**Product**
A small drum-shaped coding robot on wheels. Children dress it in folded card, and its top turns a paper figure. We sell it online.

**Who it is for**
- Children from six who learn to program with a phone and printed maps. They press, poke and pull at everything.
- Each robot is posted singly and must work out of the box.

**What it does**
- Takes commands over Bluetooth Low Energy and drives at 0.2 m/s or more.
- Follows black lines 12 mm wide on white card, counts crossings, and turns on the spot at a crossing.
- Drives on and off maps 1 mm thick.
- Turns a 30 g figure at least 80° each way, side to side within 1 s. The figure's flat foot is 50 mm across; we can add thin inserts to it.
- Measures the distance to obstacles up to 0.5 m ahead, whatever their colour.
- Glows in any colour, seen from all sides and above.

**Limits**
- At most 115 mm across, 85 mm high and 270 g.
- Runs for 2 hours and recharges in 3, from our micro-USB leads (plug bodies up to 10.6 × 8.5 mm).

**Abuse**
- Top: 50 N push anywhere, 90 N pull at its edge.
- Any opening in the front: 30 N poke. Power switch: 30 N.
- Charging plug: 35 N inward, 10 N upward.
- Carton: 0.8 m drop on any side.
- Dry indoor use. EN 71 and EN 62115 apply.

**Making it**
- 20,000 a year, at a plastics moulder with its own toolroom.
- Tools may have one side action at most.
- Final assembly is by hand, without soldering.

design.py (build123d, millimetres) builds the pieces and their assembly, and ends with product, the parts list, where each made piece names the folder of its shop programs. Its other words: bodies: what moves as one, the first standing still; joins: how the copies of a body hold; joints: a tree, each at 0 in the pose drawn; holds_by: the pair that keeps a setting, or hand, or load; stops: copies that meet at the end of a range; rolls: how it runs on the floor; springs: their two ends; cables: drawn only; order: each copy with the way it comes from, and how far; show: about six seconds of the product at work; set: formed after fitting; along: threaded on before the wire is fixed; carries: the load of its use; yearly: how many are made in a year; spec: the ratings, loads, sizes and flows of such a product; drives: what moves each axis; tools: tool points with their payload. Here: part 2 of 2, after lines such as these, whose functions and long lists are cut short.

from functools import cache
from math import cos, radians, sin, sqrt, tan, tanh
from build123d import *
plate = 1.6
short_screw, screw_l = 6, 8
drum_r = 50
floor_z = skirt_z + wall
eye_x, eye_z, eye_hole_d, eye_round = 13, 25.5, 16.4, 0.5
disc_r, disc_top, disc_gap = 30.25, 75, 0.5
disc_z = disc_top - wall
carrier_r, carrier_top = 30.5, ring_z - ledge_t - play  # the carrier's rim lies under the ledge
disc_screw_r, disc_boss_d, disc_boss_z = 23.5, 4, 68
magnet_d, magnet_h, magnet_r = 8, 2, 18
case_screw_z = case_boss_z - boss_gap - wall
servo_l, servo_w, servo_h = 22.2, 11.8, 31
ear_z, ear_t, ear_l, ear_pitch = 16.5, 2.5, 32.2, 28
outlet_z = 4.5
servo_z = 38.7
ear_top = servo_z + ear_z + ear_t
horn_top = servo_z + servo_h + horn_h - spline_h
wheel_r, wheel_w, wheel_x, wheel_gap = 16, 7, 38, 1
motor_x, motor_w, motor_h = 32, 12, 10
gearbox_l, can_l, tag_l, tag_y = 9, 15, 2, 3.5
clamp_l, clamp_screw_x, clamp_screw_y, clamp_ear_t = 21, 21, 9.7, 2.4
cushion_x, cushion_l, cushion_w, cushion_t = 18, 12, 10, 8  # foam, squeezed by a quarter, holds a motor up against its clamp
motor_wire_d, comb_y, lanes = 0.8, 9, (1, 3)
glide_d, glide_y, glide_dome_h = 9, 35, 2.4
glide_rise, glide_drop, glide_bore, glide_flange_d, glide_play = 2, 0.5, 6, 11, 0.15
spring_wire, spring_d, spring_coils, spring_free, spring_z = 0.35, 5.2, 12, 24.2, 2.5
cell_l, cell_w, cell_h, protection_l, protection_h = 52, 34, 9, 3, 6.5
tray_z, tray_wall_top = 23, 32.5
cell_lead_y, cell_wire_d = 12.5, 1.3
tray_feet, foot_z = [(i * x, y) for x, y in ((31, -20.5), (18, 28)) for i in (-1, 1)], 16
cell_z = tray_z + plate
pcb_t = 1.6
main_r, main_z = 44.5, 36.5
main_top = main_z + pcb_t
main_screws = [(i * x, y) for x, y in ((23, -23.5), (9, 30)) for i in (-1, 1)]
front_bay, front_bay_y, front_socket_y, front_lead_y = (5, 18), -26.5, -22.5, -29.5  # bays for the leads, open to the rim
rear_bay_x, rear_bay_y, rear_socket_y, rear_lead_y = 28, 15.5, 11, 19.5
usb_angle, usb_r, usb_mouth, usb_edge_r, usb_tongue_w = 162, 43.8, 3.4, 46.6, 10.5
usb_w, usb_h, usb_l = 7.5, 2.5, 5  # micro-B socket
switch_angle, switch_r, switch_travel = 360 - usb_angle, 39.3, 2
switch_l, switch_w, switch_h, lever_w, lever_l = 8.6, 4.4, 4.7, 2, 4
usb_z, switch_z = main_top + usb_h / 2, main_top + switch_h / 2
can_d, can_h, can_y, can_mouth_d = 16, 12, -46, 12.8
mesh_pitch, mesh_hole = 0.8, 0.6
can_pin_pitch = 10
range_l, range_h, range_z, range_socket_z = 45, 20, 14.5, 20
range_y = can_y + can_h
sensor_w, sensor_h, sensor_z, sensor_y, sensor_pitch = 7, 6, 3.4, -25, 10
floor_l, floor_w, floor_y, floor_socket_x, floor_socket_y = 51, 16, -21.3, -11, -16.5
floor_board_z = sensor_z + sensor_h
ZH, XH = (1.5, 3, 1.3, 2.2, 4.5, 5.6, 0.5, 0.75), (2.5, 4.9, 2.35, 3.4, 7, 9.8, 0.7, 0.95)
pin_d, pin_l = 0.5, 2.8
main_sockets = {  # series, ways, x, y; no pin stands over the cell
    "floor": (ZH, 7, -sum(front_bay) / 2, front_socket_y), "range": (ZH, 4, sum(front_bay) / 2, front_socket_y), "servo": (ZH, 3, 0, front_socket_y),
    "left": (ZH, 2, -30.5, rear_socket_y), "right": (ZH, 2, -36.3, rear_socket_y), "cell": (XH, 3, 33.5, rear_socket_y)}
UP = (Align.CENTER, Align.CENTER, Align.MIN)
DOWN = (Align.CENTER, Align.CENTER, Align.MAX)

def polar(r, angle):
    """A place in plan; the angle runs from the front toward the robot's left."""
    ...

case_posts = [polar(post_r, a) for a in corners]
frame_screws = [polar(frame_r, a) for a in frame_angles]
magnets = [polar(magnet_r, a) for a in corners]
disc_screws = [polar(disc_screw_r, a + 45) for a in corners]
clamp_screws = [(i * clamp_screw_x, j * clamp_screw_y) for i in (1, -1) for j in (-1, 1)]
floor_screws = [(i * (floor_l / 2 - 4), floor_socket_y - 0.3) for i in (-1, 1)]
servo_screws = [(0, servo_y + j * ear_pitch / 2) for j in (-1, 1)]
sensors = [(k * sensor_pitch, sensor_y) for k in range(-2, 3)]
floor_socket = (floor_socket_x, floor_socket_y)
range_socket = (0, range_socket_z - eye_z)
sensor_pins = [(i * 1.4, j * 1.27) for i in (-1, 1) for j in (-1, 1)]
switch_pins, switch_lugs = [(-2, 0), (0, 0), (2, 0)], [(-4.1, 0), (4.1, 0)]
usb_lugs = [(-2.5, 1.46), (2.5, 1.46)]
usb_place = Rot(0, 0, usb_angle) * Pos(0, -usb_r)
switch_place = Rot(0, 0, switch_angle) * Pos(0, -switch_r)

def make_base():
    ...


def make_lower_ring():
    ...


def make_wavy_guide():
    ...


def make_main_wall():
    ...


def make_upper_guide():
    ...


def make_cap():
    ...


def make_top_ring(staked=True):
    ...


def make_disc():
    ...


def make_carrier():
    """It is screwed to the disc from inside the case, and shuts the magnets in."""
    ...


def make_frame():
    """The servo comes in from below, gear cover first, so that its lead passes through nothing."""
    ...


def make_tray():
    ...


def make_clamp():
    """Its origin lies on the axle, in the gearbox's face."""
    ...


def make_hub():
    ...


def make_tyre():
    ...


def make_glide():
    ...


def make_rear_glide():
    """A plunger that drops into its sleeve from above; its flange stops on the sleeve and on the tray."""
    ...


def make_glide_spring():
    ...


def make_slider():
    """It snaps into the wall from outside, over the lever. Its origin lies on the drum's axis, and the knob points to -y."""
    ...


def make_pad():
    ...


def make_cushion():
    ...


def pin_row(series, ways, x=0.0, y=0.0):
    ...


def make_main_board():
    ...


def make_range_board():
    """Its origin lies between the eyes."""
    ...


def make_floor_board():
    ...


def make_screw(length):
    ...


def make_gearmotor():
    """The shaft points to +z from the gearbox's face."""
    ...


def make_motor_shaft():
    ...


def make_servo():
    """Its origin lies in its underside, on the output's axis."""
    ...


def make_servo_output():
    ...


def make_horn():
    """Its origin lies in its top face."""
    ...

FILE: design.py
def make_magnet():
    with BuildPart() as magnet:
        Cylinder(magnet_d / 2, magnet_h, align=UP)
        chamfer(magnet.edges().filter_by(GeomType.CIRCLE), 0.15)
    return magnet.part


def make_cell():
    """The pouch, and the protection board that is taped across its tab end."""
    with BuildPart() as cell:
        with Locations((-protection_l / 2, 0)):
            Box(cell_l - protection_l, cell_w, cell_h, align=UP)
        fillet(cell.edges(), 1.5)
        with Locations((cell_l / 2, 0, (cell_h - protection_h) / 2)):
            Box(2 * protection_l, cell_w - 2, protection_h, align=(Align.MAX, Align.CENTER, Align.MIN))
    return cell.part


def make_transducer():
    """It stands on z = 0 with its pins below: a can with a rolled rim, and the resonator cone inside."""
    r, mouth = can_d / 2, can_mouth_d / 2
    with BuildPart() as can:
        with BuildSketch(Plane.XZ) as section:
            Polygon((0, 0), (r, 0), (r, can_h), (mouth, can_h), (mouth, can_h - 0.4), (r - 0.4, can_h - 0.4), (r - 0.4, 2), (4.6, 2),
                    (4.6, 8.5), (4, 8.5), (4, 6), (0.6, 6), (0.6, 8), (3.2, 10), (3, 10.2), (0, 8.4), align=None)
            fillet(section.vertices().group_by(Axis.X)[-1].sort_by(Axis.Y)[-1], 0.5)
        revolve(axis=Axis.Z)
        with GridLocations(0, can_pin_pitch, 1, 2):
            Cylinder(0.5, pin_l, align=DOWN)
    return can.part


def make_mesh():
    """The transducer's black screen and its sleeve."""
    r, top, count = can_d / 2 - 0.4, can_h - 0.4, int(can_mouth_d / mesh_pitch)
    with BuildPart() as mesh:
        with BuildSketch(Plane.XZ):
            Polygon((4.6, 2), (r, 2), (r, top), (0, top), (0, top - 0.2), (r - 1, top - 0.2), (r - 1, 3), (4.6, 3), align=None)
        revolve(axis=Axis.Z)
        with BuildSketch(Plane.XY.offset(top)):
            with Locations(*[p for p in GridLocations(mesh_pitch, mesh_pitch, count, count).local_locations if p.position.length < can_mouth_d / 2 - 0.6]):
                Rectangle(mesh_hole, mesh_hole)
        extrude(amount=-0.3, mode=Mode.SUBTRACT)
    return mesh.part


def make_sensor():
    """It hangs from z = 0 and looks down."""
    with BuildPart() as sensor:
        Box(sensor_w, sensor_w, sensor_h, align=DOWN)
        with Locations((0, 0, -sensor_h)), GridLocations(2.8, 0, 2, 1):
            Cylinder(1.2, 0.5, align=UP, mode=Mode.SUBTRACT)
        with Locations(*sensor_pins):
            Cylinder(pin_d / 2, pin_l, align=UP)
    return sensor.part


def plug_section(series, ways, grip=0.0):
    pitch, ends, behind, before = series[:4]
    with BuildSketch() as section:
        with Locations((0, (behind - before) / 2)):
            Rectangle((ways - 1) * pitch + ends - 1 + grip, behind + before - 1 + grip)
        with Locations((0, -before)):  # key
            Rectangle(pitch, 1, align=(Align.CENTER, Align.MIN))
    return section.sketch


def make_socket(series, ways):
    pitch, ends, behind, before, height, _, pin, _ = series
    with BuildPart() as socket:
        with Locations((0, (behind - before) / 2)):
            Box((ways - 1) * pitch + ends, behind + before, height, align=UP)
        with BuildSketch(Plane.XY.offset(1.2)):
            add(plug_section(series, ways))
        extrude(amount=height, mode=Mode.SUBTRACT)
        with Locations(*pin_row(series, ways)):
            Cylinder(pin / 2, pin_l, align=DOWN)
    return socket.part


def make_plug(series, ways):
    pitch, ends, behind, before, height, mated = series[:6]
    with BuildPart() as plug:
        with BuildSketch(Plane.XY.offset(1.2)):
            add(plug_section(series, ways, 0.05))
        extrude(amount=mated - 1.2)
        with Locations((0, (behind - before) / 2, mated)):
            Box((ways - 1) * pitch + ends, behind + before - 1, mated - height - 0.3, align=DOWN)
    return plug.part


def make_usb_socket():
    """Micro-B, with its mouth toward -y."""
    with BuildPart() as socket:
        with BuildSketch(Plane.XZ.offset(usb_mouth)):
            with Locations((0, usb_h / 2)):
                RectangleRounded(usb_w, usb_h, 0.5)
        extrude(amount=-usb_l)
        with BuildSketch(Plane.XZ.offset(usb_mouth)):
            Polygon((-2.7, 0.3), (2.7, 0.3), (3.45, 1.05), (3.45, 2.15), (-3.45, 2.15), (-3.45, 1.05), align=None)
            with Locations((0, 1.55)):
                Rectangle(5, 0.6, mode=Mode.SUBTRACT)
        extrude(amount=-3.5, mode=Mode.SUBTRACT)
        with Locations(*usb_lugs):
            Cylinder(0.3, 1.2, align=DOWN)
    return socket.part


def make_switch():
    """A slide switch whose lever points to -y."""
    with BuildPart() as switch:
        Box(switch_l, switch_w, switch_h, align=UP)
        with Locations((0, -switch_w / 2, switch_h / 2)):
            Box(lever_w + switch_travel, 4, lever_w + 0.1, mode=Mode.SUBTRACT)
        with Locations(*switch_pins):
            Cylinder(0.3, pin_l, align=DOWN)
        with Locations(*switch_lugs):
            Box(0.4, 1.2, pin_l, align=DOWN)
    return switch.part


def make_switch_lever():
    with BuildPart() as lever:
        with Locations((0, -switch_w / 2 - lever_l, switch_h / 2)):
            Box(lever_w, lever_l + 1.95, lever_w, align=(Align.CENTER, Align.MIN, Align.CENTER))
    return lever.part


# Places
axles = [Rot(0, 0, a) * Pos(0, 0, wheel_r) for a in (0, 180)]  # left, right
motor_places = [axle * Pos(motor_x, 0, 0) * Rot(0, 90, 0) for axle in axles]
wheel_places = [axle * Pos(wheel_x, 0, 0) * Rot(0, 90, 0) for axle in axles]
range_place = Plane((0, range_y, eye_z), x_dir=(-1, 0, 0), z_dir=(0, 1, 0)).location
eye_places = [Pos(x, range_y, eye_z) * Rot(90, 0, 0) for x in (-eye_x, eye_x)]
on_main = Pos(0, 0, main_top)
switched_on = Pos(switch_travel / 2, 0, 0)
ports = {name: on_main * Pos(x, y) for name, (_, _, x, y) in main_sockets.items()}
ports["floor board"] = Pos(*floor_socket, floor_board_z + pcb_t)
ports["range board"] = range_place * Pos(*range_socket, pcb_t)

if __name__ == "__main__":
    gearmotor, motor_shaft, transducer, mesh = make_gearmotor(), make_motor_shaft(), make_transducer(), make_mesh()
    sensor, magnet = make_sensor(), make_magnet()
    stub_screw, screw = make_screw(short_screw), make_screw(screw_l)
    socket, plug = ({n: make(ZH, n) for n in (2, 3, 4, 7)} for make in (make_socket, make_plug))
    assembly = Compound(children=[
        Pos() * make_base(),  # Base-1
        Pos() * make_lower_ring(),  # Lower ring-1
        Pos() * make_wavy_guide(),  # Wavy light guide-1
        Pos() * make_main_wall(),  # Main wall-1
        Pos() * make_upper_guide(),  # Upper light guide-1
        Pos() * make_cap(),  # Shoulder cap-1
        Pos() * make_top_ring(),  # Top light ring-1
        Pos() * make_disc(),  # Top disc-1
        Pos() * make_carrier(),  # Disc carrier-1
        *[Pos(x, y, carrier_top) * magnet for x, y in magnets],  # Magnet
        Pos() * make_frame(),  # Inner frame-1
        Pos(0, 0, servo_z) * make_servo(),  # Servo-1
        Pos(0, 0, servo_z) * make_servo_output(),  # Servo output-1
        Pos(0, 0, horn_top) * make_horn(),  # Servo horn-1
        *[Pos(side * cushion_x, 0, floor_z) * make_cushion() for side in (1, -1)],  # Motor cushion
        *[place * gearmotor for place in motor_places],  # Gearmotor
        *[place * motor_shaft for place in motor_places],  # Motor shaft
        *[axle * Pos(motor_x, 0, 0) * make_clamp() for axle in axles],  # Motor clamp
        *[place * make_hub() for place in wheel_places],  # Wheel hub
        *[place * make_tyre() for place in wheel_places],  # Tyre
        Pos(0, -glide_y, 0) * make_glide(),  # Glide-1
        Pos(0, glide_y, 0) * make_rear_glide(),  # Rear glide-1
        Pos(0, glide_y, spring_z) * make_glide_spring(),  # Glide spring-1
        Pos() * make_tray(),  # Cell tray-1
        Pos(0, 0, cell_z) * make_cell(),  # Cell-1
        Pos(0, 0, cell_z + cell_h) * make_pad(),  # Cell pad-1
        Pos(0, 0, main_z) * make_main_board(),  # Main board-1
        on_main * usb_place * make_usb_socket(),  # Charging socket-1
        on_main * switch_place * make_switch(),  # Power switch-1
        on_main * switch_place * switched_on * make_switch_lever(),  # Switch lever-1
        Rot(0, 0, switch_angle) * Pos(0, 0, switch_z) * switched_on * make_slider(),  # Switch slider-1
        range_place * make_range_board(),  # Range board-1
        *[place * transducer for place in eye_places],  # Transducer
        *[place * Rot(0, 0, turn) * mesh for place, turn in zip(eye_places, (0, 45))],  # Transducer mesh
        Pos(0, 0, floor_board_z) * make_floor_board(),  # Floor board-1
        *[Pos(x, y, floor_board_z) * sensor for x, y in sensors],  # Floor sensor
        *[ports[name] * socket[2] for name in ("left", "right")],  # Motor socket
        *[ports[name] * plug[2] for name in ("left", "right")],  # Motor plug
        ports["servo"] * socket[3],  # Servo socket-1
        ports["servo"] * plug[3],  # Servo plug-1
        *[ports[name] * socket[4] for name in ("range", "range board")],  # Range socket
        *[ports[name] * plug[4] for name in ("range", "range board")],  # Range plug
        *[ports[name] * socket[7] for name in ("floor", "floor board")],  # Floor socket
        *[ports[name] * plug[7] for name in ("floor", "floor board")],  # Floor plug
        ports["cell"] * make_socket(XH, 3),  # Cell socket-1
        ports["cell"] * make_plug(XH, 3),  # Cell plug-1
        *[Pos(x, y, floor_board_z + pcb_t) * stub_screw for x, y in floor_screws],  # Floor screw
        *[Pos(x, y, wheel_r + clamp_ear_t) * screw for x, y in clamp_screws],  # Screw
        *[Pos(x, y, foot_z + plate) * screw for x, y in tray_feet],  # Screw
        *[Pos(x, y, main_top) * screw for x, y in main_screws],  # Screw
        *[Pos(x, y, ear_top - ear_t) * Rot(180, 0, 0) * screw for x, y in servo_screws],  # Screw
        *[Pos(x, y, ear_top) * Rot(180, 0, 0) * screw for x, y in frame_screws],  # Screw
        *[Pos(x, y, disc_boss_z - plate) * Rot(180, 0, 0) * stub_screw for x, y in disc_screws],  # Disc screw
        Pos(0, 0, horn_top) * stub_screw,  # Horn screw-1
        *[Pos(x, y, case_screw_z) * Rot(180, 0, 0) * screw for x, y in case_posts],  # Case screw
    ])


def copies(name, count, first=1):
    return [f"{name}-{k}" for k in range(first, first + count)]


def put(*names, way=(0, 0, 1), travel=80):
    return {"put": list(names), "from": list(way), "travel": travel}


def lead(colours, d, pitch, points):
    """Wires that lie side by side across x, along points of (place, direction)."""
    shifts = [(k - (len(colours) - 1) / 2) * pitch for k in range(len(colours))]
    return [{"d": d, "finish": f"{colour} plastic", "through": [["body", [x + shift, y, z], list(way)] for (x, y, z), way in points]}
            for colour, shift in zip(colours, shifts)]


def over_the_board(name, shift=0.0):
    """Up through an open bay of the main board, and over into the plug."""
    series, _, x, y = main_sockets[name]
    rise, top = rear_lead_y if y > 0 else front_lead_y, main_top + series[5]
    x += shift
    return [((x, rise, main_z), ABOVE), ((x, rise, top), ABOVE), ((x, (rise + y) / 2, top + abs(rise - y) / 2), FRONT if y > 0 else REAR), ((x, y, top), BELOW)]


def motor_wire(name, side, tag, colour):
    """From the tag through the comb, then under the tray and behind the right wheel to the bay."""
    tag_x, lane, shift = motor_x - gearbox_l - can_l - tag_l, lanes[tag > 0], side * tag * ZH[0] / 2
    bend, run_y, out = tag_x - lane, rear_lead_y + side * lane / 2, (-1, 0, 0)
    return lead([colour], motor_wire_d, 0, [
        ((side * tag_x, tag * tag_y, wheel_r), (-side, 0, 0)), *[((side * lane, y, wheel_r), REAR) for y in (tag * tag_y + bend, comb_y + plate / 2)],
        ((-10, run_y, wheel_r), out), ((2 - rear_bay_x, run_y, wheel_r), out), ((-rear_bay_x - 3.5, run_y + 1, tray_z), (-0.3, 0, 1)), *over_the_board(name, shift)])


def cell_wire(k, colour):
    start = (cell_l / 2, cell_lead_y - k * (cell_wire_d + 0.4), cell_z + cell_h / 2)
    return lead([colour], cell_wire_d, 0, [(start, (1, 0, 0)), ((cell_l / 2 + 3, *start[1:]), (1, 0, 0)), *over_the_board("cell", k * XH[0])])


def servo_wire(k, colour):
    """A loop over the main board leaves 100 mm of slack, so that the cap can stand on the rim while the lead is plugged in."""
    z, loop_z, plug, r = servo_z + outlet_z, 52, main_top + ZH[5], 5.5
    near, far, turn_y, left, right = 12, 23, 8, (1, 0, 0), (-1, 0, 0)
    way = [((0, 0.5 - servo_w / 2, z), FRONT), ((0, -9, z), FRONT), ((near / 2, -15, z + 2), left), ((near, -9, z + 5), REAR),
           ((near, turn_y, loop_z), REAR), ((near + r, turn_y + r, loop_z), left), ((far, turn_y, loop_z), FRONT), ((far, -2, loop_z), FRONT),
           ((near, -12, loop_z + 1), right), ((r, -12, loop_z + 1), right), ((0, front_socket_y + 5, loop_z), FRONT)]
    points = [((x - k * ZH[0] * to[1], y + k * ZH[0] * to[0], height), to) for (x, y, height), to in way]
    return lead([colour], 0.9, 0, [*points, *[((k * ZH[0], front_socket_y, height), BELOW) for height in (loop_z - 5, plug)]])


def white(folder):
    return {"folder": folder, "material": "ABS", "finish": "white plastic"}


def light_guide(folder):
    # The plastic is colourless and clear; the tint is the glow of the LEDs
    return {"folder": folder, "material": "PC", "finish": "#1414e6 clear"}


def pcb(folder):
    return {"folder": folder, "material": "FR4", "finish": "green plastic"}


def connector(name, grams):
    return {"bought": name, "material": "PA6", "finish": "#e8e2cf plastic", "grams": grams}


ABOVE, BELOW, FRONT, REAR = (0, 0, 1), (0, 0, -1), (0, -1, 0), (0, 1, 0)
GEARMOTOR = "N20 gear motor 50:1, 3 to 6 V, 0.36 A stalled at 6 V"
SERVO = "SG90 micro servo 9 g, 4.8 to 6 V, 0.18 N m, lead with a ZH plug"
SWITCH = "slide switch OS102011MA1Q, 12 V 0.1 A, with detent"
TRANSDUCER = "ultrasonic transducer 40 kHz, 16 x 12"
main_parts = [*copies("Motor socket", 2), "Servo socket-1", "Range socket-1", "Floor socket-1", "Cell socket-1", "Charging socket-1"]
plugged = [(f"{name} plug-{k}", f"{name} socket-{k}") for name, count in (("Motor", 2), ("Servo", 1), ("Range", 2), ("Floor", 2), ("Cell", 1)) for k in range(1, count + 1)]

product = {
    "name": "Coding robot",
    "yearly": 20000,
    "pieces": {
        "Base": white("base"),
        "Lower ring": white("lower_ring"),
        "Wavy light guide": light_guide("wavy_guide"),
        "Main wall": white("main_wall"),
        "Upper light guide": light_guide("upper_guide"),
        "Shoulder cap": white("cap"),
        "Top light ring": {**light_guide("top_ring"), "finish": "#9c94e0 plastic", "set": True},  # clear too, with a paler glow
        "Top disc": white("disc"),
        "Disc carrier": white("carrier"),
        "Inner frame": white("frame"),
        "Cell tray": white("tray"),
        "Motor clamp": white("clamp"),
        "Switch slider": {"folder": "slider", "material": "acetal (POM)", "finish": "white plastic"},
        "Wheel hub": {"folder": "hub", "material": "acetal (POM)", "finish": "white plastic"},
        "Tyre": {"folder": "tyre", "material": "silicone", "finish": "black rubber"},
        "Glide": {"folder": "glide", "material": "acetal (POM)", "finish": "black plastic"},
        "Rear glide": {"folder": "rear_glide", "material": "acetal (POM)", "finish": "black plastic"},
        "Glide spring": {"folder": "glide_spring", "material": "stainless steel 304", "finish": "steel"},
        "Cell pad": {"folder": "pad", "material": "foam", "finish": "black rubber"},
        "Motor cushion": {"folder": "cushion", "material": "foam", "finish": "black rubber"},
        "Main board": pcb("main_board"),
        "Range board": pcb("range_board"),
        "Floor board": pcb("floor_board"),
        "Gearmotor": {"bought": GEARMOTOR, "material": "steel", "finish": "zinc steel", "grams": 9.4},
        "Motor shaft": {"bought": GEARMOTOR, "material": "steel", "finish": "steel", "grams": 0.6},
        "Servo": {"bought": SERVO, "material": "ABS", "finish": "#1f3fa8 plastic", "grams": 8.7},
        "Servo output": {"bought": SERVO, "material": "acetal (POM)", "finish": "white plastic", "grams": 0.3},
        "Servo horn": {"bought": "two-armed horn 32 mm for a 4.8 mm spline", "material": "acetal (POM)", "finish": "white plastic", "grams": 0.4},
        "Cell": {"bought": "lithium-polymer cell 903450, 3.7 V 1600 mAh, with 3 A protection circuit and 10k thermistor", "finish": "aluminium", "grams": 30},
        "Magnet": {"bought": f"MAGNET {magnet_d}x{magnet_h}"},
        "Transducer": {"bought": TRANSDUCER, "material": "aluminium", "finish": "aluminium", "grams": 1.8},
        "Transducer mesh": {"bought": TRANSDUCER, "material": "ABS", "finish": "black plastic", "grams": 0.3},
        "Floor sensor": {"bought": "reflective infrared sensor CNY70", "material": "PC", "finish": "black plastic", "grams": 0.5},
        "Charging socket": {"bought": "micro-USB B socket Molex 105017, 5 V 1.8 A", "material": "steel", "finish": "nickel", "grams": 0.3},
        "Power switch": {"bought": SWITCH, "material": "steel", "finish": "nickel", "grams": 0.5},
        "Switch lever": {"bought": SWITCH, "material": "PA6", "finish": "black plastic", "grams": 0.05},
        "Motor socket": connector("JST ZH header B2B-ZR, 1 A", 0.1),
        "Motor plug": connector("JST ZH plug ZHR-2, 1 A", 0.05),
        "Servo socket": connector("JST ZH header B3B-ZR, 1 A", 0.1),
        "Servo plug": connector("JST ZH plug ZHR-3, 1 A", 0.05),
        "Range socket": connector("JST ZH header B4B-ZR, 1 A", 0.15),
        "Range plug": connector("JST ZH plug ZHR-4, 1 A", 0.1),
        "Floor socket": connector("JST ZH header B7B-ZR, 1 A", 0.25),
        "Floor plug": connector("JST ZH plug ZHR-7, 1 A", 0.15),
        "Cell socket": connector("JST XH header B3B-XH-A, 3 A", 0.4),
        "Cell plug": connector("JST XH plug XHP-3, 3 A", 0.2),
        "Floor screw": {"bought": f"TAPPING 2x{short_screw}"},
        "Disc screw": {"bought": f"TAPPING 2x{short_screw}"},
        "Horn screw": {"bought": f"TAPPING 2x{short_screw}"},
        "Screw": {"bought": f"TAPPING 2x{screw_l}"},
        "Case screw": {"bought": f"TAPPING 2x{screw_l}"},
    },
    "bodies": {
        "body": ["Base-1"],
        "left wheel": ["Motor shaft-1", "Wheel hub-1", "Tyre-1"],
        "right wheel": ["Motor shaft-2", "Wheel hub-2", "Tyre-2"],
        "disc": ["Servo output-1", "Servo horn-1", "Horn screw-1", "Disc carrier-1", *copies("Magnet", 4), "Top disc-1", *copies("Disc screw", 4)],
        "slider": ["Switch lever-1", "Switch slider-1"],
        "rear glide": ["Rear glide-1"],
    },
    "joins": [
        ["Glide-1", "Base-1", "snap"],
        *[[f"Wheel hub-{k}", f"Motor shaft-{k}", "press"] for k in (1, 2)],
        *[[f"Tyre-{k}", f"Wheel hub-{k}", "snap"] for k in (1, 2)],  # stretched over the ridge, and 2 % on the rim
        *[[part, "Floor board-1", "solder"] for part in (*copies("Floor sensor", 5), "Floor socket-2")],
        *[[part, "Range board-1", "solder"] for part in (*copies("Transducer", 2), "Range socket-2")],
        *[[part, "Main board-1", "solder"] for part in (*main_parts, "Power switch-1")],
        *[[*pair, "press"] for pair in plugged],  # held by their contacts' springs and a detent
        ["Cell pad-1", "Cell-1", "glue"],  # pad and cushions are self-adhesive
        *[[cushion, "Base-1", "glue"] for cushion in copies("Motor cushion", 2)],
        ["Top light ring-1", "Shoulder cap-1", "stake"],
        *[[magnet, "Disc carrier-1", "glue"] for magnet in copies("Magnet", 4)],
        ["Switch slider-1", "Main wall-1", "snap"],
    ],
    "joints": [
        {"name": "left wheel", "type": "hinge", "on": "body", "moves": "left wheel", "at": [wheel_x, 0, wheel_r], "axis": [1, 0, 0]},
        {"name": "right wheel", "type": "hinge", "on": "body", "moves": "right wheel", "at": [-wheel_x, 0, wheel_r], "axis": [1, 0, 0]},
        {"name": "disc", "type": "hinge", "on": "body", "moves": "disc", "at": [0, 0, horn_top], "axis": [0, 0, 1], "range": [-90, 90]},
        {"name": "power", "type": "slide", "on": "body", "moves": "slider", "at": [*polar(main_r, switch_angle), switch_z],
         "axis": [*polar(1, switch_angle + 90), 0], "range": [-switch_travel, 0], "holds_by": ["Switch lever-1", "Power switch-1"]},
        {"name": "rear glide", "type": "slide", "on": "body", "moves": "rear glide", "at": [0, glide_y, wheel_r], "axis": [0, 0, 1],
         "range": [-glide_drop, glide_rise], "holds_by": "load"},
    ],
    "stops": [
        *[{"joint": "power", "at": at, "between": ["Switch slider-1", "Main wall-1"]} for at in (-switch_travel, 0)],
        {"joint": "rear glide", "at": -glide_drop, "between": ["Rear glide-1", "Base-1"]},
        {"joint": "rear glide", "at": glide_rise, "between": ["Rear glide-1", "Cell tray-1"]},
    ],
    "springs": [{"copy": "Glide spring-1", "from": ["rear glide", [0, glide_y, spring_z]], "to": ["body", [0, glide_y, tray_z]]}],
    # The gearmotors run on the cell's 3.7 V, the servo on 5 V. The controller ramps the wheels at 1.2 m/s2; the sprung glide holds the drum level up to 1.7
    "drives": [
        {"joint": "left wheel", "by": ["Gearmotor-1", "Motor shaft-1"], "rated": 0.008, "peak": 0.03, "speed": 920, "brake": False},
        {"joint": "right wheel", "by": ["Gearmotor-2", "Motor shaft-2"], "rated": 0.008, "peak": 0.03, "speed": 920, "brake": False},
        {"joint": "disc", "by": ["Servo-1", "Servo output-1"], "rated": 0.05, "peak": 0.18, "speed": 600, "brake": False},
    ],
    "tools": [{"on": "Top disc-1", "at": [0, 0, disc_top], "payload_kg": 0.03}],
    "rolls": {"along": [0, -1, 0], "wheels": [["left wheel", "Tyre-1"], ["right wheel", "Tyre-2"]]},
    "carries": [{"on": ["Top disc-1"], "newtons": 50}],
    # Rails; the peaks hold with servo and motors stalled, all LEDs white and the cell sagging to 3.0 V. The controller stops at 3.6 V
    #   VBUS  5 V, 0.8 A from the charging socket to the TP4056 charger, which reads the cell's thermistor; a TVS array guards the socket
    #   VBAT  3.0 to 4.2 V, 2.3 A at most from the protected cell, by the three-wire cell lead, its 3 A plug and a 3 A fuse
    #   VSW   VBAT behind three MOSFETs that the power switch works; it cuts all drives and leaves the charger connected
    #         It feeds the H-bridge (0.35 A), four LEDs (0.24 A), the regulator (0.1 A) and the step-up converter (1.35 A, at 85 %)
    #   +5V   0.68 A at most from the MT3608 step-up converter: servo 0.65, range board 0.03
    #   +3V3  0.1 A from the AP2112 regulator: controller, radio, USB-serial chip, the bridge's logic, floor board
    # Loads
    #   Gearmotors  0.22 A stalled each at 3.7 V; the TB6612's two bridges on VSW, which also brake them; two-wire motor leads
    #   Servo       0.65 A stalled; +5V and a pulse from PB1; three-wire servo lead
    #   LEDs        on VSW; data from PD4
    #   Range board burst from PB2, echo to PB0; four-wire range lead, which joins pin 1 to pin 4
    #   Floor board five signals to ADC0 to ADC3 and ADC6; seven-wire floor lead
    #   Sketches    come in by the charging socket and a CH340C, whose DTR resets the controller into its bootloader
    "cables": [
        *[wire for name, side in (("left", 1), ("right", -1)) for tag, colour in ((1, "red"), (-1, "black")) for wire in motor_wire(name, side, tag, colour)],
        *[wire for k, colour in ((-1, "red"), (0, "black"), (1, "white")) for wire in cell_wire(k, colour)],
        *lead(["red", "yellow", "green", "blue", "white", "orange", "black"], 0.8, ZH[0],
              [((*floor_socket, floor_board_z + pcb_t + ZH[5]), ABOVE), ((floor_socket_x, front_socket_y, tray_z - 1), (0, -2, 1)), *over_the_board("floor")]),
        *lead(["red", "yellow", "white", "black"], 0.8, ZH[0],
              [((0, range_y + pcb_t + ZH[5], range_socket_z), REAR), ((0, front_socket_y - 0.5, range_socket_z + 4), ABOVE), *over_the_board("range")]),
        *[wire for k, colour in ((-1, "orange"), (0, "red"), (1, "brown")) for wire in servo_wire(k, colour)],
    ],

    # The leads from below hang outward over the lower ring while tray and board go in, and are then swung up into the board's open bays
    "order": [
        put("Base-1"),
        put("Glide-1", way=BELOW, travel=15),
        put("Rear glide-1"),
        put("Glide spring-1"),
        {"group": "floor sensors", "steps": [
            put("Floor board-1"), put(*copies("Floor sensor", 5), way=BELOW, travel=10), put("Floor socket-2", travel=10), put("Floor plug-2", travel=10)]},
        put("@floor sensors"),
        put(*copies("Floor screw", 2)),
        put(*copies("Motor cushion", 2)),
        *[{"group": name, "steps": [
            put(f"Gearmotor-{k}", f"Motor shaft-{k}"), put(f"Wheel hub-{k}", way=(side, 0, 0), travel=15), put(f"Tyre-{k}", way=(side, 0, 0), travel=15)]}
          for name, k, side in (("left drive", 1, 1), ("right drive", 2, -1))],
        put("@left drive"),
        put("@right drive"),
        put(*copies("Motor clamp", 2)),
        put(*copies("Screw", 4)),
        {"group": "eyes", "steps": [
            put("Range board-1"), *[put(f"Transducer-{k}", f"Transducer mesh-{k}", way=(0, -1, 0), travel=10) for k in (1, 2)],
            put("Range socket-2", way=REAR, travel=10), put("Range plug-2", way=REAR, travel=10)]},
        put("@eyes"),
        put("Lower ring-1"),
        put("Cell tray-1"),
        put(*copies("Screw", 4, 5)),
        put("Cell-1"),
        put("Cell pad-1"),
        {"group": "main board", "steps": [put("Main board-1"), put(*main_parts, travel=10), put("Power switch-1", "Switch lever-1", travel=10)]},
        put("@main board"),
        put(*copies("Screw", 4, 9)),
        put(*copies("Motor plug", 2), "Range plug-1", "Floor plug-1", "Cell plug-1", travel=30),
        put("Wavy light guide-1"),
        put("Main wall-1"),
        put("Switch slider-1", way=(*polar(1, switch_angle), 0), travel=10),
        put("Upper light guide-1", travel=30),
        {"group": "magnets", "steps": [put("Disc carrier-1"), put(*copies("Magnet", 4), travel=15)]},
        {"group": "servo", "steps": [
            put("Inner frame-1"), put("Servo-1", "Servo output-1", way=BELOW, travel=40), put(*copies("Screw", 2, 13), way=BELOW, travel=30),
            put("Servo horn-1", travel=20), put("Horn screw-1", travel=20)]},
        {"group": "cap", "steps": [
            put("Shoulder cap-1"), put("Top light ring-1", travel=15), put("Top disc-1", travel=15), put("@magnets", way=BELOW, travel=30),
            put(*copies("Disc screw", 4), way=BELOW, travel=30),
            put("@servo", way=BELOW, travel=30),  # the disc is turned in line with the centred horn
            put(*copies("Screw", 4, 15), way=BELOW, travel=30)]},
        put("Servo plug-1", travel=40),
        put("@cap", travel=40),
        put(*copies("Case screw", 4), way=BELOW),
    ],
    "show": [
        {"light": True, "seconds": 0.5},
        {"move": {"roll": 100}, "seconds": 1.2},
        {"move": {"disc": 90}, "seconds": 0.7},
        {"move": {"disc": -90}, "seconds": 1},
        {"move": {"roll": -40, "disc": 45}, "seconds": 1.5},
        {"move": {"roll": 0, "disc": 0}, "seconds": 1},
    ],
    "spec": {"size": [2 * drum_r, 2 * drum_r, disc_top], "grams": 228, "volts": 3.7, "run_hours": 2,
             "loads": [{"on": "Transducer-1", "newtons": 30, "way": list(REAR), "at": [-eye_x, can_y, eye_z]}, {"joint": "power", "newtons": 30},
                       {"on": "Charging socket-1", "newtons": 35, "way": [*polar(-1, usb_angle), 0], "at": [*polar(usb_r + usb_mouth, usb_angle), usb_z]},
                       {"on": "Charging socket-1", "newtons": 10, "way": list(ABOVE), "at": [*polar(usb_r + usb_mouth, usb_angle), usb_z]},
                       {"on": "Cell socket-1", "newtons": 15, "way": list(BELOW), "at": [*main_sockets["cell"][2:], main_top + XH[4]]},
                       {"on": "Top disc-1", "newtons": 90, "way": list(ABOVE), "at": [disc_r, 0, disc_z]}]},
}
